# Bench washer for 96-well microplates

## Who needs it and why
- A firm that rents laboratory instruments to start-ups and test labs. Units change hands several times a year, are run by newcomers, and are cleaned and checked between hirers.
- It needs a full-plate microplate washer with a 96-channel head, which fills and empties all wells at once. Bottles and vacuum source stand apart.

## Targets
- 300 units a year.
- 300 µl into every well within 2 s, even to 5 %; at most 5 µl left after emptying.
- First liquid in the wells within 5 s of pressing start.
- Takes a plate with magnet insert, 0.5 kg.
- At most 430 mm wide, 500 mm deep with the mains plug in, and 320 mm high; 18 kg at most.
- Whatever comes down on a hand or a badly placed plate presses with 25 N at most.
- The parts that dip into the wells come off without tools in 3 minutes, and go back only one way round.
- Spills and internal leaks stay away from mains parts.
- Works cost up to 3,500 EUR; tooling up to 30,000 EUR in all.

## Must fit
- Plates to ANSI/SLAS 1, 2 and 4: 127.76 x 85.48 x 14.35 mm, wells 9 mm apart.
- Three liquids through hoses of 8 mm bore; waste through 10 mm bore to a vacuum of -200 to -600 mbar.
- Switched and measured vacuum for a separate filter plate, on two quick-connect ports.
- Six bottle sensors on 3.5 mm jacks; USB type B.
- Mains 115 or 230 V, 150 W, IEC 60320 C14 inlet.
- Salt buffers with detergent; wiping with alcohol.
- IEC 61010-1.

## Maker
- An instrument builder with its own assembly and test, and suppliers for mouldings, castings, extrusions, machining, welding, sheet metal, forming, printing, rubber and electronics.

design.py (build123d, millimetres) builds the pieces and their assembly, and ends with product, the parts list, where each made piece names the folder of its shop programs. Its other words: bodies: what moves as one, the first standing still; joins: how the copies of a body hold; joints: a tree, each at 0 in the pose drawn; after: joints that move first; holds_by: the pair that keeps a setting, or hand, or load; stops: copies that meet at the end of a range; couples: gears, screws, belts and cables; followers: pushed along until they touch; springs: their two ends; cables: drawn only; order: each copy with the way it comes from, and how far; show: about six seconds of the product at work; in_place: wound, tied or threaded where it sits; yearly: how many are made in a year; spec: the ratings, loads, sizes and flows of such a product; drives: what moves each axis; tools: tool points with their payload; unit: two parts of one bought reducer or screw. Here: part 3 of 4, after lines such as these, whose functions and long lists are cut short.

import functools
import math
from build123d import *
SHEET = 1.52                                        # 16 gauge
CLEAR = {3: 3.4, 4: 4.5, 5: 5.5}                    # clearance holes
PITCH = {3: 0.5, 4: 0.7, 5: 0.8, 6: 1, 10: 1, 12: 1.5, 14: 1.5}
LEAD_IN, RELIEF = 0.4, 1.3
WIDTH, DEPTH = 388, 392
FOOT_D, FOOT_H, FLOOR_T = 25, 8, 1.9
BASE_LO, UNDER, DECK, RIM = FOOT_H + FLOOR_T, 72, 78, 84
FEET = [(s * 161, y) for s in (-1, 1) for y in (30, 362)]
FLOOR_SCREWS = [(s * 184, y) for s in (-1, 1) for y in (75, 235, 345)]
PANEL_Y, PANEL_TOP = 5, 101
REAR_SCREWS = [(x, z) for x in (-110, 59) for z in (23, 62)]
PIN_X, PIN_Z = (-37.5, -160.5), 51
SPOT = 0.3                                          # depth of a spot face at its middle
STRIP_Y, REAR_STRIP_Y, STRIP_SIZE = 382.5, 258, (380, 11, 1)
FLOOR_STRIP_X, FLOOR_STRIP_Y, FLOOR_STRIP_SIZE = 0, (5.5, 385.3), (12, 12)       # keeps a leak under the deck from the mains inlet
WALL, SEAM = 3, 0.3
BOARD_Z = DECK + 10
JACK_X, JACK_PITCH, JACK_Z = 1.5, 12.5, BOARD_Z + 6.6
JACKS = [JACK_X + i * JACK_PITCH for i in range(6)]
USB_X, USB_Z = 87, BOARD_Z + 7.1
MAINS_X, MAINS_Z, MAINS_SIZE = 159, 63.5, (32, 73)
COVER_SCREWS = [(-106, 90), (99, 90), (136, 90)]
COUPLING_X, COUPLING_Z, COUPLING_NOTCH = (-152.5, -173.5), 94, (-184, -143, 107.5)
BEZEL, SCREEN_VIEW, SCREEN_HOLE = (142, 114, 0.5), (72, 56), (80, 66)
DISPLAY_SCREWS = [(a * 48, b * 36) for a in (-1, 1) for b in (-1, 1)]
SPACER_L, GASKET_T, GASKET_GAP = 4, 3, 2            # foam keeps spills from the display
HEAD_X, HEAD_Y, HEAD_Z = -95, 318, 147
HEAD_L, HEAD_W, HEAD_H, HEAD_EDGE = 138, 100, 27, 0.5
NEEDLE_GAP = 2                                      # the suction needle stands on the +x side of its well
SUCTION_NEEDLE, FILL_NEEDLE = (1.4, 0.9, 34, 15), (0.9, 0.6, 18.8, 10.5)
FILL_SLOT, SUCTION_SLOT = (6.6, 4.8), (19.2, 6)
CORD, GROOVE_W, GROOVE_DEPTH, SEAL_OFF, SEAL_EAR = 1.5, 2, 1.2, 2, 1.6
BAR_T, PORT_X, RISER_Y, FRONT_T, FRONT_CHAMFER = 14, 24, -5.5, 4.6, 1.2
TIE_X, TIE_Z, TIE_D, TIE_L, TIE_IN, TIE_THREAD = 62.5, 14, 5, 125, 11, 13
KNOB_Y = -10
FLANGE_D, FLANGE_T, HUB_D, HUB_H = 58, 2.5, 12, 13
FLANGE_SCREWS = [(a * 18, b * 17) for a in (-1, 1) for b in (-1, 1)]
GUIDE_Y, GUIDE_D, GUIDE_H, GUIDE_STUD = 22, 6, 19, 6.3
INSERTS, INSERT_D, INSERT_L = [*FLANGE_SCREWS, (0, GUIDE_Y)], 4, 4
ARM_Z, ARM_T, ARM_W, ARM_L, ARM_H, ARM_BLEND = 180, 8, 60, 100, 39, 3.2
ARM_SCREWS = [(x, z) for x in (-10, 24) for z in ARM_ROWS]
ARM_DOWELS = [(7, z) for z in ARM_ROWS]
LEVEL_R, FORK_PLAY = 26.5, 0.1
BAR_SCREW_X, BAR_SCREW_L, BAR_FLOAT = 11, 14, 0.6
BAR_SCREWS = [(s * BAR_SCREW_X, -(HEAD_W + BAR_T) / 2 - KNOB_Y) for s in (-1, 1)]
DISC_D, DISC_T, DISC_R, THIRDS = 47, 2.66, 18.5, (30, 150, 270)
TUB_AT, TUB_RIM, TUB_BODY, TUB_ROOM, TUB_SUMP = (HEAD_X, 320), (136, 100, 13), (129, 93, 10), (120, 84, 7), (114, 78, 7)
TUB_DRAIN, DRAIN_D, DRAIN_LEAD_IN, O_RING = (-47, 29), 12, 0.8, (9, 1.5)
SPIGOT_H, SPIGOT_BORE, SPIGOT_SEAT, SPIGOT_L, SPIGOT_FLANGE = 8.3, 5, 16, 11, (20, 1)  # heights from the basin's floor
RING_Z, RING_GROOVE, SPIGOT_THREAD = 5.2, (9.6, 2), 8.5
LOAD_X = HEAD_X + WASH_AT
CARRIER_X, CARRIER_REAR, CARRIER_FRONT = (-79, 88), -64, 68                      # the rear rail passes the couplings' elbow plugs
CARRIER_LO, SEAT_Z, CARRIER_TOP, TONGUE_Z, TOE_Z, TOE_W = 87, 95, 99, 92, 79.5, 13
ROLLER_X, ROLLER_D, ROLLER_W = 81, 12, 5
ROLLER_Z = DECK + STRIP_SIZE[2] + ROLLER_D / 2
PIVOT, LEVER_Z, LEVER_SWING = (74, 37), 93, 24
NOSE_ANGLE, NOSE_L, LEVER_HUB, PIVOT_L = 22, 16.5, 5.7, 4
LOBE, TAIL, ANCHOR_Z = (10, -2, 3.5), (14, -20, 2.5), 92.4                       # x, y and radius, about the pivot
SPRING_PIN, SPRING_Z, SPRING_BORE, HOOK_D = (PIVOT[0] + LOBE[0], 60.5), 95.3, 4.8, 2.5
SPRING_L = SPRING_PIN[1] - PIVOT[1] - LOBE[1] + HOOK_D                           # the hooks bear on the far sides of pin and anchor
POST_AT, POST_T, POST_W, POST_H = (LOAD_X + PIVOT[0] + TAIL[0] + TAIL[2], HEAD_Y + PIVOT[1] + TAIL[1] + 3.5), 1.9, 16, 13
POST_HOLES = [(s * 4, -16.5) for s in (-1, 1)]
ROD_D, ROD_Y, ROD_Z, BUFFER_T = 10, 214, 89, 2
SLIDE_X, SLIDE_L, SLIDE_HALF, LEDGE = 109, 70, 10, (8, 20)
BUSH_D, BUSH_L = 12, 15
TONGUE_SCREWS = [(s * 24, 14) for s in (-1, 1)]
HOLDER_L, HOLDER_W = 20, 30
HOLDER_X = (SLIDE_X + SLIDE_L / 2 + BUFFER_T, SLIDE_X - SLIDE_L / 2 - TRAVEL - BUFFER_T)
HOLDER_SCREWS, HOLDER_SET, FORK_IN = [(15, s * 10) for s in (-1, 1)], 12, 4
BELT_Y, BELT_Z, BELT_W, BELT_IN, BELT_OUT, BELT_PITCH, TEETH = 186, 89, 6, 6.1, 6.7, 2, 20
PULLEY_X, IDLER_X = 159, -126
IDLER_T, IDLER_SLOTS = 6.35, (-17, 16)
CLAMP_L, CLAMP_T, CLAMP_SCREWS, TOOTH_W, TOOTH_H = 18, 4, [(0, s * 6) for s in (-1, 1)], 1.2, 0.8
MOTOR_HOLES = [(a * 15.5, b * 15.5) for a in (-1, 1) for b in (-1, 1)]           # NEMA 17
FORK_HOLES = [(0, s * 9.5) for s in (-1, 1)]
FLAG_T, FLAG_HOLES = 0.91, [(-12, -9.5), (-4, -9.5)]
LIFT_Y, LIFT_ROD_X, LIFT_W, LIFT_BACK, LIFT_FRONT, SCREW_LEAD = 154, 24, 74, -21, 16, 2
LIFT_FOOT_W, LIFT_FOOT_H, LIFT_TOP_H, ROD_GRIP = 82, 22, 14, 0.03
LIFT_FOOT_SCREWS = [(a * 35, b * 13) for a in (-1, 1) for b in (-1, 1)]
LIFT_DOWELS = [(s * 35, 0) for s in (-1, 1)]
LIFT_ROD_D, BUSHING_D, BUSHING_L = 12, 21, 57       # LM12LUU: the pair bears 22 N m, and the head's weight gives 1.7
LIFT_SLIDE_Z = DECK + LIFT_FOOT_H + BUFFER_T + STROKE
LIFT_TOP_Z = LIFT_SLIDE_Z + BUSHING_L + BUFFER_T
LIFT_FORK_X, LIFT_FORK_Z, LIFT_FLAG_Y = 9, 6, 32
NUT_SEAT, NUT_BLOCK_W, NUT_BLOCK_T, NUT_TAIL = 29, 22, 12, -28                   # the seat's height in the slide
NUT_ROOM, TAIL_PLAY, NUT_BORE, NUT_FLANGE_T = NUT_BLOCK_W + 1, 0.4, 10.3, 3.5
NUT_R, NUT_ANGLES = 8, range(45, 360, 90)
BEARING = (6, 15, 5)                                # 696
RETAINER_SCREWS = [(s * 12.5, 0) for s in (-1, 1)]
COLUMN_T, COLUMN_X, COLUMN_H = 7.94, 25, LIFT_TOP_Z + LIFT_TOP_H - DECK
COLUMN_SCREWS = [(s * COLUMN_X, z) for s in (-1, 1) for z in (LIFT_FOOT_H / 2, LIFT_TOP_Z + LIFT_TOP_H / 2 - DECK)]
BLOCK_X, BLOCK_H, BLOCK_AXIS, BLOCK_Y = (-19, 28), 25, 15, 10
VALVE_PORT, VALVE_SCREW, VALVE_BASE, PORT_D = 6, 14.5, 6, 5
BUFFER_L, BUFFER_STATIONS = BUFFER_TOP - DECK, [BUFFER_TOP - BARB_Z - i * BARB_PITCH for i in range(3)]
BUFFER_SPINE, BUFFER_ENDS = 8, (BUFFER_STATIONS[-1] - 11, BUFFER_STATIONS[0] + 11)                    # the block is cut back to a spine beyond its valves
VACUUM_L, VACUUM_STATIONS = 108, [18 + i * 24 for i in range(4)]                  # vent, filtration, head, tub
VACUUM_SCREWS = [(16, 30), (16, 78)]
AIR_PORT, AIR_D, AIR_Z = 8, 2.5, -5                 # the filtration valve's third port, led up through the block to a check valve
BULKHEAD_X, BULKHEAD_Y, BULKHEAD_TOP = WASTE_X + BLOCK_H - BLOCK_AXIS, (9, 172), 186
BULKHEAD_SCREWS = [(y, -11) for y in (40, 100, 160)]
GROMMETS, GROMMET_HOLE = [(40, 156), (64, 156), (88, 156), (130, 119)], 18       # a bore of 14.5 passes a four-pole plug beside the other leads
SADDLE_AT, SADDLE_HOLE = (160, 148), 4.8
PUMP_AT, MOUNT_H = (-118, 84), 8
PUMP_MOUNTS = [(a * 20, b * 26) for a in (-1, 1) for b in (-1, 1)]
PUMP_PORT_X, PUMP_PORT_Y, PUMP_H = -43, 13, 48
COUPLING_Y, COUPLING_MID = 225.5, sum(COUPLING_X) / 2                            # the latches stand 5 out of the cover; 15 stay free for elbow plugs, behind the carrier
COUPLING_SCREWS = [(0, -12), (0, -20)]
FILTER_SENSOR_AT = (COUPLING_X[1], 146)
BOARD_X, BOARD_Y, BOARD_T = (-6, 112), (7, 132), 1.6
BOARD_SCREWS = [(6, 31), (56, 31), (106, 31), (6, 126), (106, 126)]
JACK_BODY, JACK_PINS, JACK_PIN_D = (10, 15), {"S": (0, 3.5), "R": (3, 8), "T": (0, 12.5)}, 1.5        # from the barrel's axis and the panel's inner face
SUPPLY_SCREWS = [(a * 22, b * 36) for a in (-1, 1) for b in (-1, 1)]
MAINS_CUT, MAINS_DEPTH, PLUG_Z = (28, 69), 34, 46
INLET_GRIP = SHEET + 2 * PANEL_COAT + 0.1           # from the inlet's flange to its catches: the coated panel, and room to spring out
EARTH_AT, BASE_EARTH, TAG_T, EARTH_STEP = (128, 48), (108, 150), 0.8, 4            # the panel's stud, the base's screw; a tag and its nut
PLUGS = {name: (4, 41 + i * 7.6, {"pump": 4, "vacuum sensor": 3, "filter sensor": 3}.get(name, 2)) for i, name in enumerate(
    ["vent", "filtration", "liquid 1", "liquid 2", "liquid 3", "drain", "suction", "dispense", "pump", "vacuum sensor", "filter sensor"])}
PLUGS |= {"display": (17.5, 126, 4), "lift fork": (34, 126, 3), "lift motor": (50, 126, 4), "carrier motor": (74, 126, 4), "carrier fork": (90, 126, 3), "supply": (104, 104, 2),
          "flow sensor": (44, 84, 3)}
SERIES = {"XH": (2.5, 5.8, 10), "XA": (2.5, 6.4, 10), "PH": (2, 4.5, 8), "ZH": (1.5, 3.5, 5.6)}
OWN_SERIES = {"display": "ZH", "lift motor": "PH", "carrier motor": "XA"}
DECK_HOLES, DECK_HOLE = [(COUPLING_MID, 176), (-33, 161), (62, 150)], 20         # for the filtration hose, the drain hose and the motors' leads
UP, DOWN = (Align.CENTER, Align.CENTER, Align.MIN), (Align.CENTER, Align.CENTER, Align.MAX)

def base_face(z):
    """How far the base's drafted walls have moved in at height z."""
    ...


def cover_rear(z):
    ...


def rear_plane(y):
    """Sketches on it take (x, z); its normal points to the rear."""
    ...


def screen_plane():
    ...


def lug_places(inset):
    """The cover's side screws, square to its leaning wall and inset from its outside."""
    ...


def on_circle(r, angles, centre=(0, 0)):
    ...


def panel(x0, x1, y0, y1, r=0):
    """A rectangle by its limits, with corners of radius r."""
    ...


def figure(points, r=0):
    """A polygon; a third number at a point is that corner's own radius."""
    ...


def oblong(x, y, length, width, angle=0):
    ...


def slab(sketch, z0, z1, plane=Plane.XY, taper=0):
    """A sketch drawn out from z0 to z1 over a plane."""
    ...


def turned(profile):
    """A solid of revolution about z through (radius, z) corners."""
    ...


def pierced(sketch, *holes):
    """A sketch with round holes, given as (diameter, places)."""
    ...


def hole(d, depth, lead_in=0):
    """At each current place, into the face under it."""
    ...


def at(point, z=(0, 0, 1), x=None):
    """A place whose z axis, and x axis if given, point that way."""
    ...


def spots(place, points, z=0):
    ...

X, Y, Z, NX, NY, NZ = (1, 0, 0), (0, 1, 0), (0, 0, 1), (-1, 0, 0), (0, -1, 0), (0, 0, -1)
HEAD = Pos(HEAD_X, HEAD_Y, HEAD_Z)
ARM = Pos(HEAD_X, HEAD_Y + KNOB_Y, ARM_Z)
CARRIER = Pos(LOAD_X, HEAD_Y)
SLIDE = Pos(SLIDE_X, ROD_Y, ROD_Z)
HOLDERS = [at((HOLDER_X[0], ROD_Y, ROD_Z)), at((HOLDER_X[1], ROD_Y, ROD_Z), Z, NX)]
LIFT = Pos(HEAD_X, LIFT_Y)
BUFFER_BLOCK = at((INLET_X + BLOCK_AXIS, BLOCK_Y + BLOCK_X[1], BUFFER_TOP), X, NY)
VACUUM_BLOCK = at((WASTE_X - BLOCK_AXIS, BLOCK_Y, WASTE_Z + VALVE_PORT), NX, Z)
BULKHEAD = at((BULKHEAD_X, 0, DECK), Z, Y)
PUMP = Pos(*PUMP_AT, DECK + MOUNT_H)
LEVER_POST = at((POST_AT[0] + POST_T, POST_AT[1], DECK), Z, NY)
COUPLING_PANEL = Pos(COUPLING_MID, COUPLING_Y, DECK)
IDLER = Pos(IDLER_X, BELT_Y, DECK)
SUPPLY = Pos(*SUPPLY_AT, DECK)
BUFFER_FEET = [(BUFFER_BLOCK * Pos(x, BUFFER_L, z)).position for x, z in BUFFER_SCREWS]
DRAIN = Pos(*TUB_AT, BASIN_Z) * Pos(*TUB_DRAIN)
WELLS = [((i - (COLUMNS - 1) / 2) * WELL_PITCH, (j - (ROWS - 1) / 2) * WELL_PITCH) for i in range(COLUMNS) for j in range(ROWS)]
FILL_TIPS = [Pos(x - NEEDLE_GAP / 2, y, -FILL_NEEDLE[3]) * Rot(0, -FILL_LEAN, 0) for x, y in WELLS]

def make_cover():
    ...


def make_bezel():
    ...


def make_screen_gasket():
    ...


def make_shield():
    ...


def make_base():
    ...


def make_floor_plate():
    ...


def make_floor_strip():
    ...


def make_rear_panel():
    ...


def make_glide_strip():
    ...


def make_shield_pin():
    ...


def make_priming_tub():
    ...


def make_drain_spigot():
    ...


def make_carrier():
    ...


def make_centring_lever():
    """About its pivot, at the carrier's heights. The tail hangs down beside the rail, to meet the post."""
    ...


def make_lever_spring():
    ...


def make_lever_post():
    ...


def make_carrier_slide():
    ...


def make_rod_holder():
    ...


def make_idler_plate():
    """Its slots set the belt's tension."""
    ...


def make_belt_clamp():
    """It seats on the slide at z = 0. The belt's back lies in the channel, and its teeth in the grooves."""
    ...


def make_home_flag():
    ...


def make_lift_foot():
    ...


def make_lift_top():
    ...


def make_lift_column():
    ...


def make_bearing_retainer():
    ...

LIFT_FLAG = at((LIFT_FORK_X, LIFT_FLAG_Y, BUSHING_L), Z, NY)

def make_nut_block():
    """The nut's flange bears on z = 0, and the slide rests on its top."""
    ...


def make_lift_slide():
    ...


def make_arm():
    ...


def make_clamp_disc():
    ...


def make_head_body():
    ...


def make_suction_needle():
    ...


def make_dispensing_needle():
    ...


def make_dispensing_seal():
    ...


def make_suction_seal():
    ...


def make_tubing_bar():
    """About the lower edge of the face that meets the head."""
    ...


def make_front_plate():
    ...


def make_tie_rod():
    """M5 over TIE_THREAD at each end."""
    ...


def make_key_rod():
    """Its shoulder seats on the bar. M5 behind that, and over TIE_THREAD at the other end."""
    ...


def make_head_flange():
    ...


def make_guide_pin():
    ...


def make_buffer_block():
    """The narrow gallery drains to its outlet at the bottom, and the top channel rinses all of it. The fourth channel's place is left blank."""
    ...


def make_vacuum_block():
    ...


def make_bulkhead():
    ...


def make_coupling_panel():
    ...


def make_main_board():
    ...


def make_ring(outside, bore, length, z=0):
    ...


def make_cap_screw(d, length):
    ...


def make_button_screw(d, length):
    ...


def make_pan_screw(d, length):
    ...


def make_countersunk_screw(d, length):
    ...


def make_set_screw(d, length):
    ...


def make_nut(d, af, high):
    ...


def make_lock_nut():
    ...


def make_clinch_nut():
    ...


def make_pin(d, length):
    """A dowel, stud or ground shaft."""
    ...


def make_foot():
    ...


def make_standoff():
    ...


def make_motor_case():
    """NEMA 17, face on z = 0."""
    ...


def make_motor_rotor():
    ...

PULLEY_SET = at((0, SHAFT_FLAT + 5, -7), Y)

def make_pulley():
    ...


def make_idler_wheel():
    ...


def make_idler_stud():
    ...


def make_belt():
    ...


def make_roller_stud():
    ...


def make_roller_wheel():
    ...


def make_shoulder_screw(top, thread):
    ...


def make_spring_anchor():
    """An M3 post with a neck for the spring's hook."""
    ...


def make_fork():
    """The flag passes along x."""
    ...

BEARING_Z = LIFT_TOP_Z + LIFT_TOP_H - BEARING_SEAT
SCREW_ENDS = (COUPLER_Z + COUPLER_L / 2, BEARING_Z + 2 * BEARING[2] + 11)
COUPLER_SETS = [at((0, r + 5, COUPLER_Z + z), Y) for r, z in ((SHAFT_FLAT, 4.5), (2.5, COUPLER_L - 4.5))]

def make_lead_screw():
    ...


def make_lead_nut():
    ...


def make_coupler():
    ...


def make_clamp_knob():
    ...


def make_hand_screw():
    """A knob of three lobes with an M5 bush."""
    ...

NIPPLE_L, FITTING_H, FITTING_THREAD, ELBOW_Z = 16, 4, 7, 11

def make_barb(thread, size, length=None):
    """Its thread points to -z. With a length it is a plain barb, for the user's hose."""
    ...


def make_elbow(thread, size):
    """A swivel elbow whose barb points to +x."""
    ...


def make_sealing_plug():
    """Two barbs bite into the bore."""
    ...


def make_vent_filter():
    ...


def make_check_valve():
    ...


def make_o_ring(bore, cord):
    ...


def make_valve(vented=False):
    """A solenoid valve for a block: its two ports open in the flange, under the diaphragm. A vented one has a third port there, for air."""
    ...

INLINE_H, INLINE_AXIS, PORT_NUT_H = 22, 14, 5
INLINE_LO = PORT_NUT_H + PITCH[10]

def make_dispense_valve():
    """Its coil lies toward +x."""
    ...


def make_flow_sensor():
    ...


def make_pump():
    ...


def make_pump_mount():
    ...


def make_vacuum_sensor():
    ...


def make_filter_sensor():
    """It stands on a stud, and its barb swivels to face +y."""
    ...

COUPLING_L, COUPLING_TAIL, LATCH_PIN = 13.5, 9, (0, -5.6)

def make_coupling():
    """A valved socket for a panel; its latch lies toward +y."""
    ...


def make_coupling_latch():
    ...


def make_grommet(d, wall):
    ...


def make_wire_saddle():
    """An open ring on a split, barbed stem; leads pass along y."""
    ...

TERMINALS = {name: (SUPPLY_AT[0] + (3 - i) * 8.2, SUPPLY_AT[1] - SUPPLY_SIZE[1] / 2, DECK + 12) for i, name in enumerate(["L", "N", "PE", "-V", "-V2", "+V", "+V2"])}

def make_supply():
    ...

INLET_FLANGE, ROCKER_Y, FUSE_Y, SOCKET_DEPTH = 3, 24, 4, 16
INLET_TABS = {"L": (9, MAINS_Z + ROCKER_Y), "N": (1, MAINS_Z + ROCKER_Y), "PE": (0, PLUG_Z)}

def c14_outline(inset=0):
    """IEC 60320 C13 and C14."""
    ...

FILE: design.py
def make_mains_inlet():
    """Socket, fuse drawer and rocker in one housing; z = 0 is the panel's outer face."""
    (w, h), (cut_w, cut_h) = MAINS_SIZE, MAINS_CUT
    with BuildPart() as p:
        add(slab(panel(-w / 2, w / 2, -h / 2, h / 2, 1.5), 0, INLET_FLANGE))
        add(slab(panel(-cut_w / 2, cut_w / 2, -cut_h / 2, cut_h / 2, 1), -MAINS_DEPTH, 0))
        for s in (-1, 1):                                                        # catches
            add(slab(figure([(s * cut_w / 2, -INLET_GRIP), (s * (cut_w / 2 + 0.65), -INLET_GRIP), (s * cut_w / 2, -INLET_GRIP - 6)]), -20, 20, Plane.XZ))
        add(slab(panel(-12, 12, ROCKER_Y - 8, ROCKER_Y + 8, 1), INLET_FLANGE - 1, INLET_FLANGE), mode=Mode.SUBTRACT)
        add(slab(figure([(-11, 1), (11, 1), (11, INLET_FLANGE + 3.5), (0, INLET_FLANGE + 0.8), (-11, INLET_FLANGE + 0.3)]), -ROCKER_Y - 7, 7 - ROCKER_Y, Plane.XZ))
        add(slab(panel(-12, 12, FUSE_Y - 6, FUSE_Y + 6, 1) - panel(-11.4, 11.4, FUSE_Y - 5.4, FUSE_Y + 5.4, 0.5), INLET_FLANGE - 1, INLET_FLANGE), mode=Mode.SUBTRACT)
        add(slab(Pos(0, PLUG_Z - MAINS_Z) * c14_outline(), INLET_FLANGE - SOCKET_DEPTH, INLET_FLANGE), mode=Mode.SUBTRACT)
        with Locations(*[(x, z - MAINS_Z, -MAINS_DEPTH) for x, z in INLET_TABS.values()]):
            Box(4.8, 0.8, 6, align=DOWN)
    return p.part


CONNECTOR_L, CORD_D = 54, 7


def make_mains_connector():
    sections = [(0, 26, 18, 3), (17, 27, 19, 4), (36, 15, 13, 4), (CONNECTOR_L, 11, 10, 4)]
    with BuildPart() as p:
        for z, w, h, r in sections:
            with BuildSketch(Plane.XY.offset(z)):
                RectangleRounded(w, h, r)
        loft(ruled=True)
        add(slab(c14_outline(-0.02), 0.5 - SOCKET_DEPTH, 0))
        add(slab(panel(-7.5, 7.5, 8.6, 12), 4, 15), mode=Mode.SUBTRACT)
        for z in range(37, CONNECTOR_L - 1, 3):                                  # ribs of the strain relief
            add(slab(panel(-10, 10, -10, 10) - panel(-4.2, 4.2, -4, 4, 3), z, z + 1.2), mode=Mode.SUBTRACT)
    return p.part


def make_earth_tag():
    return slab(pierced(oblong(0, 0, 26, 6.3, 90) + oblong(0, 0, 9.01, 9), (4.3, [(0, 0)])), 0, TAG_T)


JACK_BUSH = 7


def make_jack():
    """A 3.5 mm socket; z = 0 is the panel's inner face, and the board lies toward -y."""
    rise = JACK_Z - BOARD_Z - BOARD_T
    with BuildPart() as p:
        add(slab(panel(-JACK_BODY[0] / 2, JACK_BODY[0] / 2, -rise, rise, 0.5), -JACK_BODY[1], 0))
        Cylinder(3, JACK_BUSH, align=UP)
        with Locations((0, 0, JACK_BUSH)):
            hole(3.6, 18)
    return p.part


def make_jack_nut():
    high = JACK_BUSH - SHEET + 0.2
    return turned([(3, 0), (4.25, 0), (4.25, high, 0.8), (3, high)])


def make_usb_socket():
    """USB type B; z = 0 is its mouth."""
    with BuildPart() as p:
        add(slab(panel(-6, 6, -5.5, 5.5), -16, 0))
        add(slab(figure([(-4.2, -3.9), (4.2, -3.9), (4.2, 2.4), (2.7, 3.9), (-2.7, 3.9), (-4.2, 2.4)]) - panel(-2.8, 2.8, -1.6, 1.6), -9, 0), mode=Mode.SUBTRACT)
    return p.part


def plug_size(name):
    return SERIES[OWN_SERIES.get(name, "XH")]


def make_plug(poles, series="XH", pitch=None):
    usual, depth, high = SERIES[series]
    half, side, rim = (poles + 1) * (pitch or usual) / 2, depth / 2, 0.7 * high
    with BuildPart() as p:
        add(slab(panel(-half, half, -side, side), 0, rim))
        add(slab(panel(0.5 - half, half - 0.5, 0.9 - side, side - 0.9), rim, high))
        with Locations((0, side, rim)), GridLocations(2 * half - 4, 0, 2, 1):
            Box(1, 1.4, 4, align=DOWN, mode=Mode.SUBTRACT)
    return p.part


DISPLAY_Z = -WALL - SPACER_L


def make_touch_screen():
    return slab(panel(-38.5, 38.5, -32, 32, 1), DISPLAY_Z, -BEZEL[2] - GASKET_GAP)


def make_display_board():
    with BuildPart() as p:
        add(slab(pierced(panel(-52, 52, -40, 40, 2), (CLEAR[3], DISPLAY_SCREWS)), DISPLAY_Z - BOARD_T, DISPLAY_Z))
        add(slab(panel(42, 50, 12, 24), DISPLAY_Z - BOARD_T - 4, DISPLAY_Z - BOARD_T))
    return p.part


# ================================================================ Assembly

SCREEN = screen_plane().location
REAR_PANEL = rear_plane(PANEL_Y + SHEET).location
EARTH = at((EARTH_AT[0], PANEL_Y + SHEET, EARTH_AT[1]), Y)
EARTH_TAGS = [EARTH, EARTH * Pos(0, 0, EARTH_STEP) * Rot(0, 0, 90), Pos(*BASE_EARTH, DECK)]
SADDLE = at((BULKHEAD_X + SHEET, *SADDLE_AT), X, Z)
INLET = at((MAINS_X, PANEL_Y, MAINS_Z), NY)
BOARD_TOP = BOARD_Z + BOARD_T
CARRIER_MOTOR = Pos(PULLEY_X, BELT_Y, UNDER)
PULLEY = Pos(PULLEY_X, BELT_Y, BELT_Z)
CLAMP = SLIDE * at((0, BELT_Y + BELT_OUT - ROD_Y, 0), NY)
FLAGS = [SLIDE * Pos(SLIDE_L / 2 - 2, 0, SLIDE_HALF), LIFT * Pos(0, 0, LIFT_SLIDE_Z) * LIFT_FLAG]
FORKS = [HOLDERS[0] * Pos(FORK_IN, 0, SLIDE_HALF), LIFT * at((LIFT_FORK_X, LIFT_FRONT, LIFT_TOP_Z + LIFT_FORK_Z), Y, Z)]
ROLLER = CARRIER * at((ROLLER_X, CARRIER_FRONT - ROLLER_W, ROLLER_Z), Y)
LEVER = CARRIER * Pos(*PIVOT)
SPRING_ENDS = [(LOAD_X + SPRING_PIN[0], HEAD_Y + SPRING_PIN[1] + HOOK_D / 2 - y, SPRING_Z) for y in (SPRING_L, 0)]
LIFT_ROD_L = COLUMN_H
LIFT_RODS = [(s * LIFT_ROD_X, 0) for s in (-1, 1)]
LIFT_CROWN = LIFT * Pos(0, 0, LIFT_TOP_Z + LIFT_TOP_H)
NUT_BLOCK = LIFT * Pos(0, 0, LIFT_SLIDE_Z + NUT_SEAT - NUT_BLOCK_T)
LEAD_NUT = NUT_BLOCK * at((0, 0, 0), NZ)
COLUMN = LIFT * at((0, LIFT_BACK, DECK), NY)
FLANGE = HEAD * Pos(0, KNOB_Y, HEAD_H)
BAR = HEAD * Pos(0, -HEAD_W / 2)
HEAD_FACES = [HEAD * at((0, s * (HEAD_W / 2 - GROOVE_DEPTH + CORD / 2), 0), NY) for s in (-1, 1)]
BAR_PORTS = [BAR * at((s * PORT_X, -BAR_T, SUCTION_SLOT[0]), NY) for s in (1, -1)]                     # suction, liquid
BUFFER_VALVES = [BUFFER_BLOCK * Pos(0, y) * Rot(0, 0, 180) for y in BUFFER_STATIONS]
VACUUM_VALVES = [VACUUM_BLOCK * Pos(0, y) for y in VACUUM_STATIONS]
VACUUM_PORTS = [VACUUM_BLOCK * at((BLOCK_X[1], y, -BLOCK_AXIS), X) for y in VACUUM_STATIONS]
DRAIN_ELBOW = VACUUM_PORTS[3] * Rot(0, 0, 5)
BUFFER_OUTLET = BUFFER_BLOCK * at((-VALVE_PORT, BUFFER_ENDS[1], -BLOCK_AXIS), Y, Z)
FILTER_SENSOR = Pos(*FILTER_SENSOR_AT, DECK)
SENSOR = VACUUM_BLOCK * at((-VALVE_PORT, VACUUM_L, -BLOCK_AXIS), Y)
PUMP_PORTS = [PUMP * Pos(PUMP_PORT_X, s * PUMP_PORT_Y, PUMP_H) for s in (-1, 1)]                       # in, out
TUB_ELBOW = DRAIN * at((0, 0, -SPIGOT_L), NZ, NY)
COUPLINGS = [at((x, COUPLING_Y, COUPLING_Z), Y, NX) for x in COUPLING_X]
ROD_L = HOLDER_X[0] - HOLDER_X[1] + 2 * HOLDER_L


def plug_places(poles):
    return [Pos(x, y, BOARD_TOP) for name, (x, y, n) in PLUGS.items() if n == poles and name not in ("supply", *OWN_SERIES)]


if __name__ == "__main__":
    cap3x8, cap3x12, cap4x16 = make_cap_screw(3, 8), make_cap_screw(3, 12), make_cap_screw(4, 16)
    button3x6, button3x8, button4x10 = make_button_screw(3, 6), make_button_screw(3, 8), make_button_screw(4, 10)
    elbow, sealing_plug = make_elbow(10, 6.5), make_sealing_plug()
    clinch_nut, pan4x8, set3x5, sunk3x6 = make_clinch_nut(), make_pan_screw(4, 8), make_set_screw(3, 5), make_countersunk_screw(3, 6)
    buffer, fork, flag, valve, latch = make_ring(21, ROD_D + 0.5, BUFFER_T), make_fork(), make_home_flag(), make_valve(), make_coupling_latch()
    motor, rotor, coupling, suction_needle, dispensing_needle = make_motor_case(), make_motor_rotor(), make_coupling(), make_suction_needle(), make_dispensing_needle()
    assembly = Compound(children=[
        make_base(),  # Base-1
        Pos(0, 0, FOOT_H) * make_floor_plate(),  # Floor plate-1
        at((FLOOR_STRIP_X, sum(FLOOR_STRIP_Y) / 2, BASE_LO), Z, Y) * make_floor_strip(),  # Floor strip-1
        *[Pos(x, y, BASE_LO) * clinch_nut for x, y in FEET],  # Foot nut
        *[Pos(x, y) * make_foot() for x, y in FEET],  # Foot
        *[at((x, y, FOOT_H), NZ) * button4x10 for x, y in FLOOR_SCREWS],  # Floor screw
        *[Pos(x, y, UNDER) * make_grommet(DECK_HOLE, DECK - UNDER) for x, y in DECK_HOLES],  # Deck grommet
        *[Pos(0, y, DECK) * make_glide_strip() for y in (STRIP_Y, REAR_STRIP_Y)],  # Glide strip
        *[at((x, DEPTH - base_face(PIN_Z) - SPOT, PIN_Z), Y) * make_shield_pin() for x in PIN_X],  # Shield pin
        Pos(*TUB_AT, DECK) * make_priming_tub(),  # Priming tub-1
        DRAIN * make_drain_spigot(),  # Drain spigot-1
        DRAIN * Pos(0, 0, RING_Z) * make_o_ring(*O_RING),  # Drain ring-1
        TUB_ELBOW * elbow,  # Tub elbow-1
        make_cover(),  # Cover-1
        *[at((x, cover_rear(z - 4), z), NY) * pan4x8 for x, z in COVER_SCREWS],  # Cover rear screw
        *[place * pan4x8 for place in lug_places(0)],  # Cover side screw
        SCREEN * make_bezel(),  # Bezel-1
        SCREEN * make_touch_screen(),  # Touch screen-1
        SCREEN * make_display_board(),  # Display board-1
        SCREEN * Pos(0, 0, -BEZEL[2] - GASKET_T) * make_screen_gasket(),  # Screen gasket-1
        *[place * make_countersunk_screw(3, 12) for place in spots(SCREEN, DISPLAY_SCREWS, -BEZEL[2])],  # Display screw
        *[place * make_nut(3, 5.5, SPACER_L) for place in spots(SCREEN, DISPLAY_SCREWS, DISPLAY_Z)],  # Display spacer
        *[place * Rot(180, 0, 0) * make_nut(3, 5.5, 2.4) for place in spots(SCREEN, DISPLAY_SCREWS, DISPLAY_Z - BOARD_T)],  # Display nut
        make_shield(),  # Shield-1

        CARRIER_MOTOR * motor,  # Carrier motor-1
        CARRIER_MOTOR * rotor,  # Carrier rotor-1
        *[place * make_countersunk_screw(3, 10) for place in spots(CARRIER_MOTOR, MOTOR_HOLES, DECK - UNDER)],  # Carrier motor screw
        PULLEY * make_pulley(),  # Pulley-1
        PULLEY * PULLEY_SET * set3x5,  # Pulley set screw-1
        IDLER * make_idler_plate(),  # Idler plate-1
        IDLER * Pos(0, 0, IDLER_T) * make_idler_stud(),  # Idler stud-1
        Pos(IDLER_X, BELT_Y, BELT_Z) * make_idler_wheel(),  # Idler wheel-1
        *[IDLER * Pos(x, 0, IDLER_T) * cap3x12 for x in IDLER_SLOTS],  # Idler screw
        PULLEY * make_belt(),  # Belt-1
        at((HOLDER_X[1] - HOLDER_L, ROD_Y, ROD_Z), X) * make_pin(ROD_D, ROD_L),  # Carrier rod-1
        *[place * make_rod_holder() for place in HOLDERS],  # Rod holder
        *[place * at((0, 0, 0), NX) * buffer for place in HOLDERS],  # Carrier buffer
        *[place * Pos(HOLDER_SET, 0, SLIDE_HALF) * make_set_screw(4, 5) for place in HOLDERS],  # Holder set screw
        *[place * cap3x12 for holder in HOLDERS for place in spots(holder, HOLDER_SCREWS, DECK + 6.5 - ROD_Z)],  # Holder screw
        SLIDE * make_carrier_slide(),  # Carrier slide-1
        *[SLIDE * at((s * (SLIDE_L / 2 - BUSH_L), 0, 0), (s, 0, 0)) * make_ring(BUSH_D + 0.05, ROD_D + 0.05, BUSH_L) for s in (1, -1)],  # Slide bush
        CLAMP * make_belt_clamp(),  # Belt clamp-1
        *[place * button3x8 for place in spots(CLAMP, CLAMP_SCREWS, CLAMP_T)],  # Belt clamp screw
        *[place * flag for place in FLAGS],  # Home flag
        *[place * button3x6 for seat in FLAGS for place in spots(seat, FLAG_HOLES, FLAG_T)],  # Flag screw
        *[place * fork for place in FORKS],  # Home switch
        *[place * cap3x8 for seat in FORKS for place in spots(seat, FORK_HOLES, 3)],  # Switch screw
        CARRIER * make_carrier(),  # Carrier-1
        *[place * make_countersunk_screw(3, 12) for place in spots(SLIDE, TONGUE_SCREWS, CARRIER_TOP - ROD_Z)],  # Carrier screw
        ROLLER * make_roller_stud(),  # Roller stud-1
        ROLLER * make_roller_wheel(),  # Roller-1
        LEVER * make_centring_lever(),  # Centring lever-1
        LEVER * Pos(0, 0, LEVER_Z) * make_shoulder_screw(PIVOT_L, 5),  # Lever pivot-1
        LEVER * Pos(*LOBE[:2], ANCHOR_Z) * make_spring_anchor(),  # Spring anchor-1
        CARRIER * Pos(*SPRING_PIN, CARRIER_TOP - 8) * make_pin(HOOK_D, 8),  # Spring pin-1
        at(SPRING_ENDS[0], Y) * make_lever_spring(),  # Lever spring-1
        LEVER_POST * make_lever_post(),  # Lever post-1
        *[place * button3x8 for place in spots(LEVER_POST, POST_HOLES, POST_T)],  # Post screw

        LIFT * Pos(0, 0, DECK) * make_lift_foot(),  # Lift foot-1
        *[place * make_pin(5, 12) for place in spots(LIFT, LIFT_DOWELS, UNDER)],  # Lift dowel
        *[place * make_cap_screw(4, 12) for place in spots(LIFT, LIFT_FOOT_SCREWS, DECK + 6)],  # Lift foot screw
        LIFT * Pos(0, 0, DECK) * motor,  # Lift motor-1
        LIFT * Pos(0, 0, DECK) * rotor,  # Lift rotor-1
        *[place * cap3x12 for place in spots(LIFT, MOTOR_HOLES, DECK + 8)],  # Lift motor screw
        LIFT * make_coupler(),  # Coupler-1
        *[LIFT * place * set3x5 for place in COUPLER_SETS],  # Coupler set screw
        *[place * make_pin(LIFT_ROD_D, LIFT_ROD_L) for place in spots(LIFT, LIFT_RODS, DECK)],  # Lift rod
        *[place * make_ring(24, LIFT_ROD_D + 0.5, BUFFER_T) for z in (DECK + LIFT_FOOT_H, LIFT_TOP_Z - BUFFER_T) for place in spots(LIFT, LIFT_RODS, z)],  # Lift buffer
        LIFT * Pos(0, 0, LIFT_SLIDE_Z) * make_lift_slide(),  # Lift slide-1
        *[place * make_ring(BUSHING_D, LIFT_ROD_D + 0.04, BUSHING_L) for place in spots(LIFT, LIFT_RODS, LIFT_SLIDE_Z)],  # Ball bushing
        LIFT * make_lead_screw(),  # Lead screw-1
        LEAD_NUT * make_lead_nut(),  # Lead nut-1
        NUT_BLOCK * make_nut_block(),  # Nut block-1
        *[place * make_cap_screw(3, 12) for place in spots(LEAD_NUT, on_circle(NUT_R, NUT_ANGLES), NUT_FLANGE_T)],  # Lead nut screw
        LIFT * Pos(0, 0, LIFT_TOP_Z) * make_lift_top(),  # Lift top-1
        *[LIFT * at((x, LIFT_ROD_D / 2 + 10, LIFT_TOP_Z + LIFT_TOP_H / 2), Y) * make_set_screw(4, 10) for x, _ in LIFT_RODS],  # Rod set screw
        *[LIFT * Pos(0, 0, BEARING_Z + i * BEARING[2]) * make_ring(BEARING[1], 9.4, BEARING[2]) for i in range(2)],  # Bearing outer ring
        *[LIFT * Pos(0, 0, BEARING_Z + i * BEARING[2]) * make_ring(8.9, BEARING[0], BEARING[2]) for i in range(2)],  # Bearing inner ring
        LIFT_CROWN * make_bearing_retainer(),  # Bearing retainer-1
        *[place * button3x8 for place in spots(LIFT_CROWN, RETAINER_SCREWS, SHEET)],  # Retainer screw
        LIFT * Pos(0, 0, BEARING_Z + 2 * BEARING[2]) * make_ring(8.5, 6.1, 2),  # Bearing spacer-1
        LIFT * Pos(0, 0, BEARING_Z + 2 * BEARING[2] + 2) * make_lock_nut(),  # Lock nut-1
        COLUMN * make_lift_column(),  # Lift column-1
        *[place * cap4x16 for place in spots(COLUMN, COLUMN_SCREWS, COLUMN_T)],  # Column screw
        ARM * make_arm(),  # Arm-1
        *[ARM * at((x, -ARM_L - 6.5, z), Y) * make_pin(3, 12) for x, z in ARM_DOWELS],  # Arm dowel
        *[ARM * at((x, ARM_T - ARM_L, z), Y) * cap4x16 for x, z in ARM_SCREWS],  # Arm screw
        ARM * Pos(0, 0, ARM_T) * make_clamp_disc(),  # Clamp disc-1
        *[place * cap3x8 for place in spots(ARM, on_circle(DISC_R, THIRDS), ARM_T + DISC_T)],  # Disc screw
        *[place * make_set_screw(3, 10) for place in spots(FLANGE, on_circle(LEVEL_R, THIRDS), FLANGE_T + 10)],  # Levelling screw
        *[place * make_shoulder_screw(BAR_SCREW_L, 6) for place in spots(FLANGE, BAR_SCREWS)],  # Bar screw
        ARM * Pos(0, 0, ARM_T + DISC_T) * make_clamp_knob(),  # Clamp knob-1

        HEAD * make_head_body(),  # Head body-1
        *[HEAD * Pos(x + NEEDLE_GAP / 2, y, -SUCTION_NEEDLE[3]) * suction_needle for x, y in WELLS],  # Suction needle
        *[HEAD * tip * dispensing_needle for tip in FILL_TIPS],  # Dispensing needle
        *[face * Pos(0, SUCTION_SLOT[0]) * make_suction_seal() for face in HEAD_FACES],  # Suction seal
        *[face * Pos(0, FILL_SLOT[0]) * make_dispensing_seal() for face in HEAD_FACES],  # Dispensing seal
        *[place * make_ring(INSERT_D, 3, INSERT_L, -INSERT_L) for place in spots(FLANGE, INSERTS)],  # Head insert
        FLANGE * make_head_flange(),  # Head flange-1
        *[place * sunk3x6 for place in spots(FLANGE, FLANGE_SCREWS, FLANGE_T)],  # Flange screw
        FLANGE * Pos(0, GUIDE_Y, FLANGE_T) * make_guide_pin(),  # Guide pin-1
        BAR * make_tubing_bar(),  # Tubing bar-1
        BAR * Pos(-PORT_X, RISER_Y) * sealing_plug,  # Bar plug-1
        BAR * at((-TIE_X, -TIE_IN, TIE_Z), Y) * make_tie_rod(),  # Tie rod-1
        BAR * at((TIE_X, -TIE_IN, TIE_Z), Y) * make_key_rod(),  # Key rod-1
        HEAD * at((0, HEAD_W / 2, HEAD_H / 2), Y, NX) * make_front_plate(),  # Front plate-1
        *[HEAD * at((s * TIE_X, HEAD_W / 2 + FRONT_T, TIE_Z), Y) * make_hand_screw() for s in (-1, 1)],  # Hand screw

        BUFFER_BLOCK * make_buffer_block(),  # Buffer block-1
        *[at((q.X, q.Y, UNDER + SPOT), NZ) * cap4x16 for q in BUFFER_FEET],  # Buffer block screw
        *[BUFFER_BLOCK * at((BLOCK_X[1], y, -BLOCK_AXIS), X) * make_barb(10, 8, 26) for y in BUFFER_STATIONS],  # Inlet barb
        BUFFER_OUTLET * elbow,  # Outlet elbow-1
        BUFFER_BLOCK * at((-VALVE_PORT, BUFFER_ENDS[0], -BLOCK_AXIS), Y) * sealing_plug,  # Gallery plug-1
        BULKHEAD * make_bulkhead(),  # Bulkhead-1
        *[place * button3x6 for place in spots(BULKHEAD, BULKHEAD_SCREWS, SHEET)],  # Bulkhead screw
        *[at((BULKHEAD_X, y, z), X) * make_grommet(GROMMET_HOLE, SHEET) for y, z in GROMMETS],  # Grommet
        SADDLE * make_wire_saddle(),  # Wire saddle-1
        VACUUM_BLOCK * make_vacuum_block(),  # Vacuum block-1
        *[VACUUM_BLOCK * at((x, y, -BLOCK_H - SHEET), NZ) * button4x10 for x, y in VACUUM_SCREWS],  # Vacuum block screw
        VACUUM_BLOCK * at((-VALVE_PORT, 0, -BLOCK_AXIS), NY) * make_barb(12, 10, 27),  # Waste barb-1
        SENSOR * make_vacuum_sensor(),  # Vacuum sensor-1
        VACUUM_PORTS[0] * make_vent_filter(),  # Vent filter-1
        VACUUM_VALVES[1] * at((BLOCK_X[1], AIR_PORT, AIR_Z), X) * make_check_valve(),  # Check valve-1
        VACUUM_PORTS[1] * make_barb(10, 4.5),  # Filtration barb-1
        *[place * make_barb(10, 8.5) for place in (BAR_PORTS[0], VACUUM_PORTS[2])],  # Suction barb
        DRAIN_ELBOW * elbow,  # Drain elbow-1
        BAR_PORTS[1] * make_barb(10, 6.5),  # Hose barb-1
        *[place * valve for place in [*BUFFER_VALVES, VACUUM_VALVES[0], *VACUUM_VALVES[2:]]],  # Valve
        VACUUM_VALVES[1] * make_valve(vented=True),  # Filtration valve-1

        *[seat * Pos(s * VALVE_SCREW, 0, VALVE_BASE) * cap3x12 for seat in BUFFER_VALVES + VACUUM_VALVES for s in (-1, 1)],  # Valve screw
        PUMP * make_pump(),  # Pump-1
        *[place * make_pump_mount() for place in spots(PUMP, PUMP_MOUNTS, -MOUNT_H)],  # Pump mount
        *[place * make_button_screw(4, 8) for place in spots(PUMP, PUMP_MOUNTS, 3)],  # Pump screw
        PUMP_PORTS[0] * make_flow_sensor(),  # Flow sensor-1
        PUMP_PORTS[1] * make_dispense_valve(),  # Dispense valve-1
        *[place * make_nut(10, 14, PORT_NUT_H) for place in PUMP_PORTS],  # Port nut
        COUPLING_PANEL * make_coupling_panel(),  # Coupling panel-1
        *[place * button3x6 for place in spots(COUPLING_PANEL, COUPLING_SCREWS, SHEET)],  # Coupling panel screw
        COUPLINGS[0] * coupling,  # Blue coupling-1
        COUPLINGS[0] * latch,  # Blue coupling latch-1
        COUPLINGS[1] * coupling,  # Red coupling-1
        COUPLINGS[1] * latch,  # Red coupling latch-1
        *[at((x, COUPLING_Y - SHEET, COUPLING_Z), NY) * make_nut(10, 13, 4) for x in COUPLING_X],  # Coupling nut
        FILTER_SENSOR * make_filter_sensor(),  # Filter sensor-1

        REAR_PANEL * make_rear_panel(),  # Rear panel-1
        *[at((x, PANEL_Y + SHEET, z), Y) * clinch_nut for x, z in REAR_SCREWS + COVER_SCREWS],  # Panel nut
        *[at((x, base_face(z) + SPOT, z), NY) * button4x10 for x, z in REAR_SCREWS],  # Panel screw
        EARTH * Pos(0, 0, -SHEET) * make_pin(4, 12),  # Earth stud-1
        *[place * make_earth_tag() for place in EARTH_TAGS],  # Earth tag
        *[place * Pos(0, 0, TAG_T) * make_nut(4, 7, EARTH_STEP - TAG_T) for place in EARTH_TAGS[:2]],  # Earth nut
        EARTH_TAGS[2] * Pos(0, 0, TAG_T) * make_button_screw(4, 6),  # Earth screw-1
        INLET * make_mains_inlet(),  # Mains inlet-1
        at((MAINS_X, PANEL_Y - INLET_FLANGE, PLUG_Z), NY) * make_mains_connector(),  # Mains connector-1
        SUPPLY * make_supply(),  # Power supply-1
        *[SUPPLY * at((x, y, UNDER + SPOT - DECK), NZ) * make_cap_screw(3, 10) for x, y in SUPPLY_SCREWS],  # Supply screw
        Pos(0, 0, BOARD_Z) * make_main_board(),  # Main board-1
        *[Pos(x, y, DECK) * make_standoff() for x, y in BOARD_SCREWS],  # Standoff
        *[Pos(x, y, BOARD_TOP) * button3x6 for x, y in BOARD_SCREWS],  # Board screw
        *[at((x, PANEL_Y + SHEET, JACK_Z), NY) * make_jack() for x in JACKS],  # Level socket
        *[at((x, PANEL_Y, JACK_Z), NY) * make_jack_nut() for x in JACKS],  # Socket nut
        at((USB_X, PANEL_Y, USB_Z), NY) * make_usb_socket(),  # USB socket-1
        *[place * make_plug(2) for place in plug_places(2)],  # Two-pole plug
        *[place * make_plug(3) for place in plug_places(3)],  # Three-pole plug
        *[place * make_plug(4) for place in plug_places(4)],  # Four-pole plug
        Pos(*PLUGS["display"][:2], BOARD_TOP) * make_plug(4, OWN_SERIES["display"]),  # Display plug-1
        Pos(*PLUGS["lift motor"][:2], BOARD_TOP) * make_plug(4, OWN_SERIES["lift motor"]),  # Lift motor plug-1
        Pos(*PLUGS["carrier motor"][:2], BOARD_TOP) * make_plug(4, OWN_SERIES["carrier motor"]),  # Carrier motor plug-1
        Pos(*PLUGS["supply"][:2], BOARD_TOP) * make_plug(2, pitch=3.96),  # Supply plug-1
    ])


# ================================================================ Product

def each(name, last, first=1):
    return [f"{name}-{i}" for i in range(first, last + 1)]


def made(name, material, finish, **more):
    return {name: {"folder": name.lower().replace(" ", "_"), "material": material, "finish": finish, **more}}


def bought(what, finish, material, grams, *threads):
    return {"bought": what, "finish": finish, "material": material, "grams": grams, **({"threads": list(threads)} if threads else {})}


def standard(what, *names):
    """A wet instrument: screws, nuts and pins are stainless."""
    return {name: {"bought": what, "finish": BRIGHT} for name in names}


def thread(male, d, start, end, pitch=None):
    """From start to end: points, or heights on the z axis."""
    start, end = ((0, 0, q) if isinstance(q, (int, float)) else tuple(q) for q in (start, end))
    return {"male": male, "d": d, "pitch": pitch or PITCH[d], "from": start, "to": end}


def holes(d, points, top, depth):
    return [thread(False, d, (x, y, top), (x, y, top - depth)) for x, y in points]


def side_thread(place):
    return thread(False, 3, (place * Pos(0, 0, 0.3)).position, (place * Pos(0, 0, -4.5)).position)


def fitting(what, d, grams):
    return bought(what, BLACK, "PP", grams, thread(True, d, 0, -FITTING_THREAD))


def put(copies, way=Z, travel=40):
    return {"put": copies if isinstance(copies, list) else [copies], "from": way, "travel": travel}


def group(name, first, *steps):
    return {"group": name, "steps": [{"put": first if isinstance(first, list) else [first]}, *steps]}


def cable(d, finish, *way):
    """Through (point, direction), on the frame unless a body is named after them."""
    return {"d": d, "finish": finish, "through": [[body[0] if body else "frame", tuple(point), tuple(direction)] for point, direction, *body in way]}


def on(place, x=0, y=0, z=0):
    return (place * Pos(x, y, z)).position


def into_plug(name):
    x, y, _ = PLUGS[name]
    return (x, y, BOARD_TOP + plug_size(name)[2]), NZ


def through_bulkhead(grommet, across=0, up=0):
    y, z = GROMMETS[grommet]
    return [((BULKHEAD_X + x, y + across, z + up), X) for x in (-4, 5)]


def leaving(place, x=0, y=0, z=0, way=Z):
    """A point of a part, and the way that a lead or hose leaves it."""
    return on(place, x, y, z), on(place, *way) - place.position


def reaching(place, x=0, y=0, z=0, way=Z):
    point, direction = leaving(place, x, y, z, way)
    return point, -direction


def terminal(name, way):
    return TERMINALS[name], way


def inlet_tab(name):
    x, z = INLET_TABS[name]
    return (MAINS_X + x, PANEL_Y + MAINS_DEPTH + 6, z), Y


AL, SHEET_AL, STAINLESS, POM = "aluminium 6061-T6", "aluminium 5052-H32", "stainless steel 304", "acetal (POM)"
BLACK, ANODISED, BRIGHT, GREY, RED = "black plastic", "black anodised", "stainless steel", "#393b3e paint", "#c0281e plastic"
LEAD, HOSE = "black rubber", "#e4e8ea plastic"
STEPPER = "stepper motor NEMA 17, 42 x 40, 1.8 deg, 1.2 A, 0.4 N m"
DISPLAY = "3.5 in touch display module, serial, 5 V 1 W"
EARTH_WIRE = "#8fb02a plastic"
TIP, ELBOW_TIP, INLINE_TIP = FITTING_H + NIPPLE_L, 8 + NIPPLE_L, INLINE_H + NIPPLE_L
SIDES = [tuple(place.z_axis.direction) for place in lug_places(0)]
SCREEN_UP, SCREEN_DOWN = tuple(screen_plane().z_dir), tuple(-screen_plane().z_dir)
NEEDLES = each("Suction needle", len(WELLS)) + each("Dispensing needle", len(WELLS))
SEALS = each("Suction seal", 2) + each("Dispensing seal", 2)
BOARD_PARTS = [*each("Level socket", 6), "USB socket-1", "Supply plug-1", "Display plug-1", "Lift motor plug-1", "Carrier motor plug-1",
               *[c for n, name in ((2, "Two"), (3, "Three"), (4, "Four")) for c in each(f"{name}-pole plug", len(plug_places(n)))]]
BEARINGS = each("Bearing outer ring", 2) + each("Bearing inner ring", 2)

product = {
    "name": "Microplate washer",
    "yearly": 300,
    "pieces": {
        **made("Base", "aluminium A356", GREY),
        **made("Floor plate", "galvanised steel DX51D", "zinc steel"),
        **made("Floor strip", STAINLESS, BRIGHT),
        **made("Rear panel", "galvanised steel DX51D", "#1c1c1e paint"),
        **made("Glide strip", "PET", BLACK),
        **made("Shield pin", "stainless steel 303", BRIGHT, threads=[thread(True, 5, -RELIEF, -8)]),
        **made("Priming tub", "PP", BLACK),
        **made("Cover", "ABS V0", "#ece7dc plastic"),
        **made("Bezel", "PET", "#24262b plastic"),
        **made("Screen gasket", "foam", LEAD),
        **made("Shield", "PETG", "clear"),
        **made("Carrier", AL, ANODISED),
        **made("Carrier slide", AL, ANODISED),
        **made("Rod holder", AL, ANODISED),
        **made("Idler plate", AL, "aluminium"),
        **made("Belt clamp", AL, "aluminium"),
        **made("Home flag", STAINLESS, BRIGHT),
        **made("Centring lever", POM, BLACK),
        **made("Lever spring", STAINLESS, BRIGHT),
        **made("Lever post", STAINLESS, BRIGHT),
        **made("Lift foot", AL, ANODISED),
        **made("Lift slide", AL, ANODISED),
        **made("Lift top", AL, ANODISED),
        **made("Lift column", AL, ANODISED),
        **made("Bearing retainer", STAINLESS, BRIGHT),
        **made("Arm", AL, ANODISED),
        **made("Clamp disc", STAINLESS, BRIGHT),
        **made("Head body", "PET", "#f3f1ea plastic"),
        **made("Suction needle", "stainless steel 316", BRIGHT),
        **made("Dispensing needle", "stainless steel 316", BRIGHT),
        **made("Suction seal", "silicone", RED),
        **made("Dispensing seal", "silicone", RED),
        **made("Head flange", "stainless steel 303", BRIGHT),
        **made("Guide pin", "stainless steel 303", BRIGHT, threads=[thread(True, 3, -RELIEF, -GUIDE_STUD)]),
        **made("Tubing bar", "PPS-GF40", BLACK, threads=[thread(False, 5, (s * TIE_X, 0, TIE_Z), (s * TIE_X, -BAR_T, TIE_Z)) for s in (-1, 1)]),
        **made("Tie rod", "stainless steel 303", BRIGHT, threads=[thread(True, 5, 0, TIE_THREAD), thread(True, 5, TIE_L, TIE_L - TIE_THREAD)]),
        **made("Key rod", "stainless steel 303", BRIGHT, threads=[thread(True, 5, 0, TIE_IN - RELIEF), thread(True, 5, TIE_L, TIE_L - TIE_THREAD)]),
        **made("Front plate", "stainless steel 316", BRIGHT),
        **made("Buffer block", POM, BLACK),
        **made("Vacuum block", POM, BLACK),
        **made("Bulkhead", SHEET_AL, "aluminium"),
        **made("Coupling panel", SHEET_AL, ANODISED),
        **made("Main board", "FR4", "#1d6b3a plastic"),
        **made("Nut block", POM, BLACK),
        **made("Drain spigot", "PET", BLACK, threads=[thread(False, 10, -SPIGOT_L, SPIGOT_THREAD - SPIGOT_L)]),

        **standard("ISO4762 M3x8", "Switch screw", "Disc screw"),
        **standard("ISO4762 M3x10", "Supply screw"),
        **standard("ISO4762 M3x12", "Idler screw", "Holder screw", "Lift motor screw", "Lead nut screw", "Valve screw"),
        **standard("ISO4762 M4x12", "Lift foot screw"),
        **standard("ISO4762 M4x16", "Column screw", "Arm screw", "Buffer block screw"),
        **standard("ISO7380 M3x6", "Flag screw", "Bulkhead screw", "Coupling panel screw", "Board screw"),
        **standard("ISO7380 M3x8", "Belt clamp screw", "Post screw", "Retainer screw"),
        **standard("ISO7380 M4x6", "Earth screw"),
        **standard("ISO7380 M4x8", "Pump screw"),
        **standard("ISO7380 M4x10", "Floor screw", "Panel screw", "Vacuum block screw"),
        **standard("ISO7045 M4x8", "Cover rear screw", "Cover side screw"),
        **standard("ISO10642 M3x6", "Flange screw"),
        **standard("ISO10642 M3x10", "Carrier motor screw"),
        **standard("ISO10642 M3x12", "Carrier screw", "Display screw"),
        **standard("ISO4026 M3x5", "Pulley set screw", "Coupler set screw"),
        **standard("ISO4026 M3x10", "Levelling screw"),
        **standard("ISO4026 M4x5", "Holder set screw"),
        **standard("ISO4026 M4x10", "Rod set screw"),
        **standard("ISO2338 2.5x8", "Spring pin"),
        **standard("ISO2338 3x12", "Arm dowel"),
        **standard("ISO2338 5x12", "Lift dowel"),
        **standard("ISO4032 M3", "Display nut"),
        **standard("ISO4032 M4", "Earth nut"),
        **standard("ISO7040 M6", "Lock nut"),
        "Head insert": {"bought": "INSERT M3x4", "finish": "brass"},
        "Drain ring": {"bought": "ORING 9x1.5", "finish": LEAD, "material": "rubber EPDM"},
        **standard("CLINCH M4", "Foot nut", "Panel nut"),
        **standard("STUD M4x12", "Earth stud"),
        **standard("BEARING 696 2RS", "Bearing outer ring", "Bearing inner ring"),

        "Foot": bought("rubber foot 25 x 8 with M4 stud", LEAD, "rubber EPDM", 7, thread(True, 4, FOOT_H, FOOT_H + 8)),
        "Standoff": bought("hexagon spacer M3 x 10, male and female", "brass", "brass C360", 2, thread(True, 3, 0, -6), thread(False, 3, BOARD_Z - DECK, BOARD_Z - DECK - 7)),
        **{f"{axis} motor": bought(STEPPER, "blackened steel", "steel", 210, *holes(3, MOTOR_HOLES, 0, 5)) for axis in ("Carrier", "Lift")},
        **{f"{axis} rotor": bought(STEPPER, "steel", "steel", 80) for axis in ("Carrier", "Lift")},
        "Pulley": bought("timing pulley GT2, 20 teeth, bore 5", "aluminium", "aluminium", 6, side_thread(PULLEY_SET)),
        "Idler stud": bought("idler pulley GT2, 20 teeth, on a ball-bearing stud M4", BRIGHT, "stainless steel", 3, thread(True, 4, 0, -6)),
        "Idler wheel": bought("idler pulley GT2, 20 teeth, on a ball-bearing stud M4", "aluminium", "aluminium", 4),
        "Belt": bought("toothed belt GT2, 610 x 6, closed", LEAD, "rubber CR", 5),
        "Carrier rod": bought(f"hardened stainless shaft 10 h6 x {ROD_L:.0f}", BRIGHT, "stainless steel 420", 188),
        "Lift rod": bought(f"hardened stainless shaft 12 h6 x {LIFT_ROD_L:.0f}", BRIGHT, "stainless steel 420", 137),
        "Carrier buffer": bought("rubber buffer washer 21 x 10.5 x 2", LEAD, "rubber NBR", 1),
        "Lift buffer": bought("rubber buffer washer 24 x 12.5 x 2", LEAD, "rubber NBR", 1),
        "Slide bush": bought("polymer plain bearing 10 x 12 x 15", "#d9c98a plastic", POM, 1),
        "Ball bushing": bought("stainless linear ball bushing LM12LUU", BRIGHT, "stainless steel 420", 80),
        "Home switch": bought("slotted optical home switch, 5 V 20 mA, with lead", BLACK, "PC", 3),
        "Roller stud": bought("track roller 12 x 5 on a stud M4", BRIGHT, "stainless steel", 2, thread(True, 4, 0, -7)),
        "Roller": bought("track roller 12 x 5 on a stud M4", BRIGHT, "stainless steel", 3),
        "Lever pivot": bought("shoulder screw 4 x 4, M3", BRIGHT, "stainless steel", 1, thread(True, 3, 0, -5)),
        "Bar screw": bought("shoulder screw 4 x 14, M3", BRIGHT, "stainless steel", 2, thread(True, 3, 0, -6)),
        "Spring anchor": bought("spring anchor M3 x 6", BRIGHT, "stainless steel", 0.5, thread(True, 3, 0, -5)),
        "Coupler": bought("flexible shaft coupler 16 x 20, bores 5 and 6", "aluminium", "aluminium", 9, *map(side_thread, COUPLER_SETS)),
        "Lead screw": bought("lead screw Tr8 x 2 with finished ends and flanged nut", BRIGHT, "stainless steel", 50, thread(True, 6, SCREW_ENDS[1], SCREW_ENDS[1] - 10.5)),
        "Lead nut": bought("lead screw Tr8 x 2 with finished ends and flanged nut", "brass", "phosphor bronze", 12),
        "Bearing spacer": bought("spacer ring 6 x 8.5 x 2", "steel", "steel", 0.5),
        "Clamp knob": bought("mushroom knob 50 with stud M6 x 12", "#2b2c30 plastic", "PA6-GF30", 32, thread(True, 6, 0, -12)),
        "Hand screw": bought("lobed knob 28 with bush M5", "#2b2c30 plastic", "PA6-GF30", 9, thread(False, 5, 0, 11)),

        "Inlet barb": fitting("hose barb M10 x 1 for 8 mm bore, with sealing ring", 10, 2),
        "Waste barb": fitting("hose barb M12 x 1.5 for 10 mm bore, with sealing ring", 12, 3),
        "Suction barb": fitting("hose barb M10 x 1 for 8 x 12 hose, with clamping nut and sealing ring", 10, 4),
        "Hose barb": fitting("hose barb M10 x 1 for 6 x 9 hose, with clamping nut and sealing ring", 10, 3),
        "Filtration barb": fitting("hose barb M10 x 1 for 4 x 6 hose, with clamping nut and sealing ring", 10, 2),
        **{f"{name} elbow": fitting("swivel elbow M10 x 1 for 6 x 9 hose, with clamping nut and sealing ring", 10, 3) for name in ("Outlet", "Tub", "Drain")},
        **{f"{name} plug": bought("barbed press-in sealing plug for a 5 mm bore", BLACK, "PP", 0.1) for name in ("Bar", "Gallery")},
        "Vent filter": fitting("sintered air filter M10 x 1", 10, 2),
        "Check valve": fitting("air inlet check valve M5 with hydrophobic filter, EPDM seals, opens at 3 mbar", 5, 1),
        "Valve": bought("media-isolated 2/2 solenoid valve for a block, EPDM seals, 24 V 4 W", "#30343a plastic", "PPS-GF40", 85),
        "Filtration valve": bought("media-isolated 3/2 solenoid valve for a block, all three ports in its flange, EPDM seals, 24 V 4 W", "#30343a plastic", "PPS-GF40", 85),
        "Dispense valve": bought("media-isolated 2/2 solenoid valve with clamping nut, EPDM seals, 24 V 4 W", "#30343a plastic", "PPS-GF40", 90, thread(True, 10, INLINE_LO, -FITTING_THREAD)),
        "Flow sensor": bought("turbine flow sensor 0.1 to 2.5 L/min with clamping nut, pulse output, 5 V 10 mA", BLACK, "PP", 14, thread(True, 10, INLINE_LO, -FITTING_THREAD)),
        "Port nut": bought("sealing lock nut M10 x 1 with a captive EPDM ring", BLACK, "PP", 0.5, thread(False, 10, 0, PORT_NUT_H)),
        "Pump": bought("diaphragm liquid pump, 2.5 L/min, with a bypass valve set to 1 bar, brushless with speed input and tacho, 24 V 30 W", "#8d9196 plastic", "PP", 420,
                       *holes(10, [(PUMP_PORT_X, s * PUMP_PORT_Y) for s in (-1, 1)], PUMP_H, 8)),
        "Pump mount": bought("rubber mount 10 x 8, M4 male and female", LEAD, "rubber NR", 3, thread(True, 4, 0, -6), thread(False, 4, MOUNT_H, MOUNT_H - 5.6)),
        "Vacuum sensor": bought("pressure sensor 0 to -1 bar, M5, 5 V 10 mA", BRIGHT, "stainless steel", 14, thread(True, 5, 0, -10)),
        "Filter sensor": bought("pressure sensor 0 to -1 bar with hose barb, clamping nut and stud M4, 5 V 10 mA", BRIGHT, "stainless steel", 18, thread(True, 4, 0, -6)),
        "Blue coupling": bought("valved quick coupling for a panel, M10 x 1, blue", "#2a2f7a plastic", POM, 5, thread(True, 10, 0, -COUPLING_TAIL)),
        "Blue coupling latch": bought("valved quick coupling for a panel, M10 x 1, blue", BRIGHT, "stainless steel", 1),
        "Red coupling": bought("valved quick coupling for a panel, M10 x 1, red", RED, POM, 5, thread(True, 10, 0, -COUPLING_TAIL)),
        "Red coupling latch": bought("valved quick coupling for a panel, M10 x 1, red", BRIGHT, "stainless steel", 1),
        "Coupling nut": bought("panel nut M10 x 1", "nickel", "brass C360", 2, thread(False, 10, 0, 4)),
        "Deck grommet": bought("grommet for a 20 mm hole in a 6 mm wall", LEAD, "rubber EPDM", 1),
        "Grommet": bought(f"grommet for an {GROMMET_HOLE} mm hole", LEAD, "rubber EPDM", 1),
        "Wire saddle": bought("push-in wire saddle, a clip for a 4.8 mm hole", "white plastic", "PA6 V0", 0.5),

        "Mains inlet": bought("IEC C14 inlet with filter, two fuses T2.5 A and two-pole rocker switch, 250 V, snap-in for panels of 1.5 to 1.7", BLACK, "PA6 V0", 75),
        "Mains connector": bought("detachable mains cord's moulded IEC C13 connector with strain relief, 250 V 10 A", "#a9a79c plastic", "PVC", 30),
        "Earth tag": bought("double earth tab 6.3 with a serrated eye for M4", "tin", "brass C260", 1),
        "Power supply": bought("enclosed power supply 100-240 V to 24 V 150 W, with terminal cover", "aluminium", "aluminium", 380,
                               *holes(3, SUPPLY_SCREWS, 0, -5)),
        "Touch screen": bought(DISPLAY, "#4d5a6e plastic", "glass", 45),
        "Display board": bought(DISPLAY, "#1d6b3a plastic", "FR4", 35),
        "Display spacer": bought("hexagon spacer M3 x 4, threaded through", "nickel", "brass C360", 0.6, thread(False, 3, 0, SPACER_L)),
        "Level socket": bought("3.5 mm jack socket with M6 x 0.5 bush", BLACK, "PBT-GF30", 2, thread(True, 6, 0, JACK_BUSH, 0.5)),
        "Socket nut": bought("ring nut M6 x 0.5", "nickel", "brass C360", 1, thread(False, 6, 0, JACK_BUSH - SHEET, 0.5)),
        "USB socket": bought("USB type B socket", "nickel", "brass C260", 3),
        **{f"{name}-pole plug": bought(f"JST XH header and plug, {n} poles", "white plastic", "PA6 V0", 1) for n, name in ((2, "Two"), (3, "Three"), (4, "Four"))},
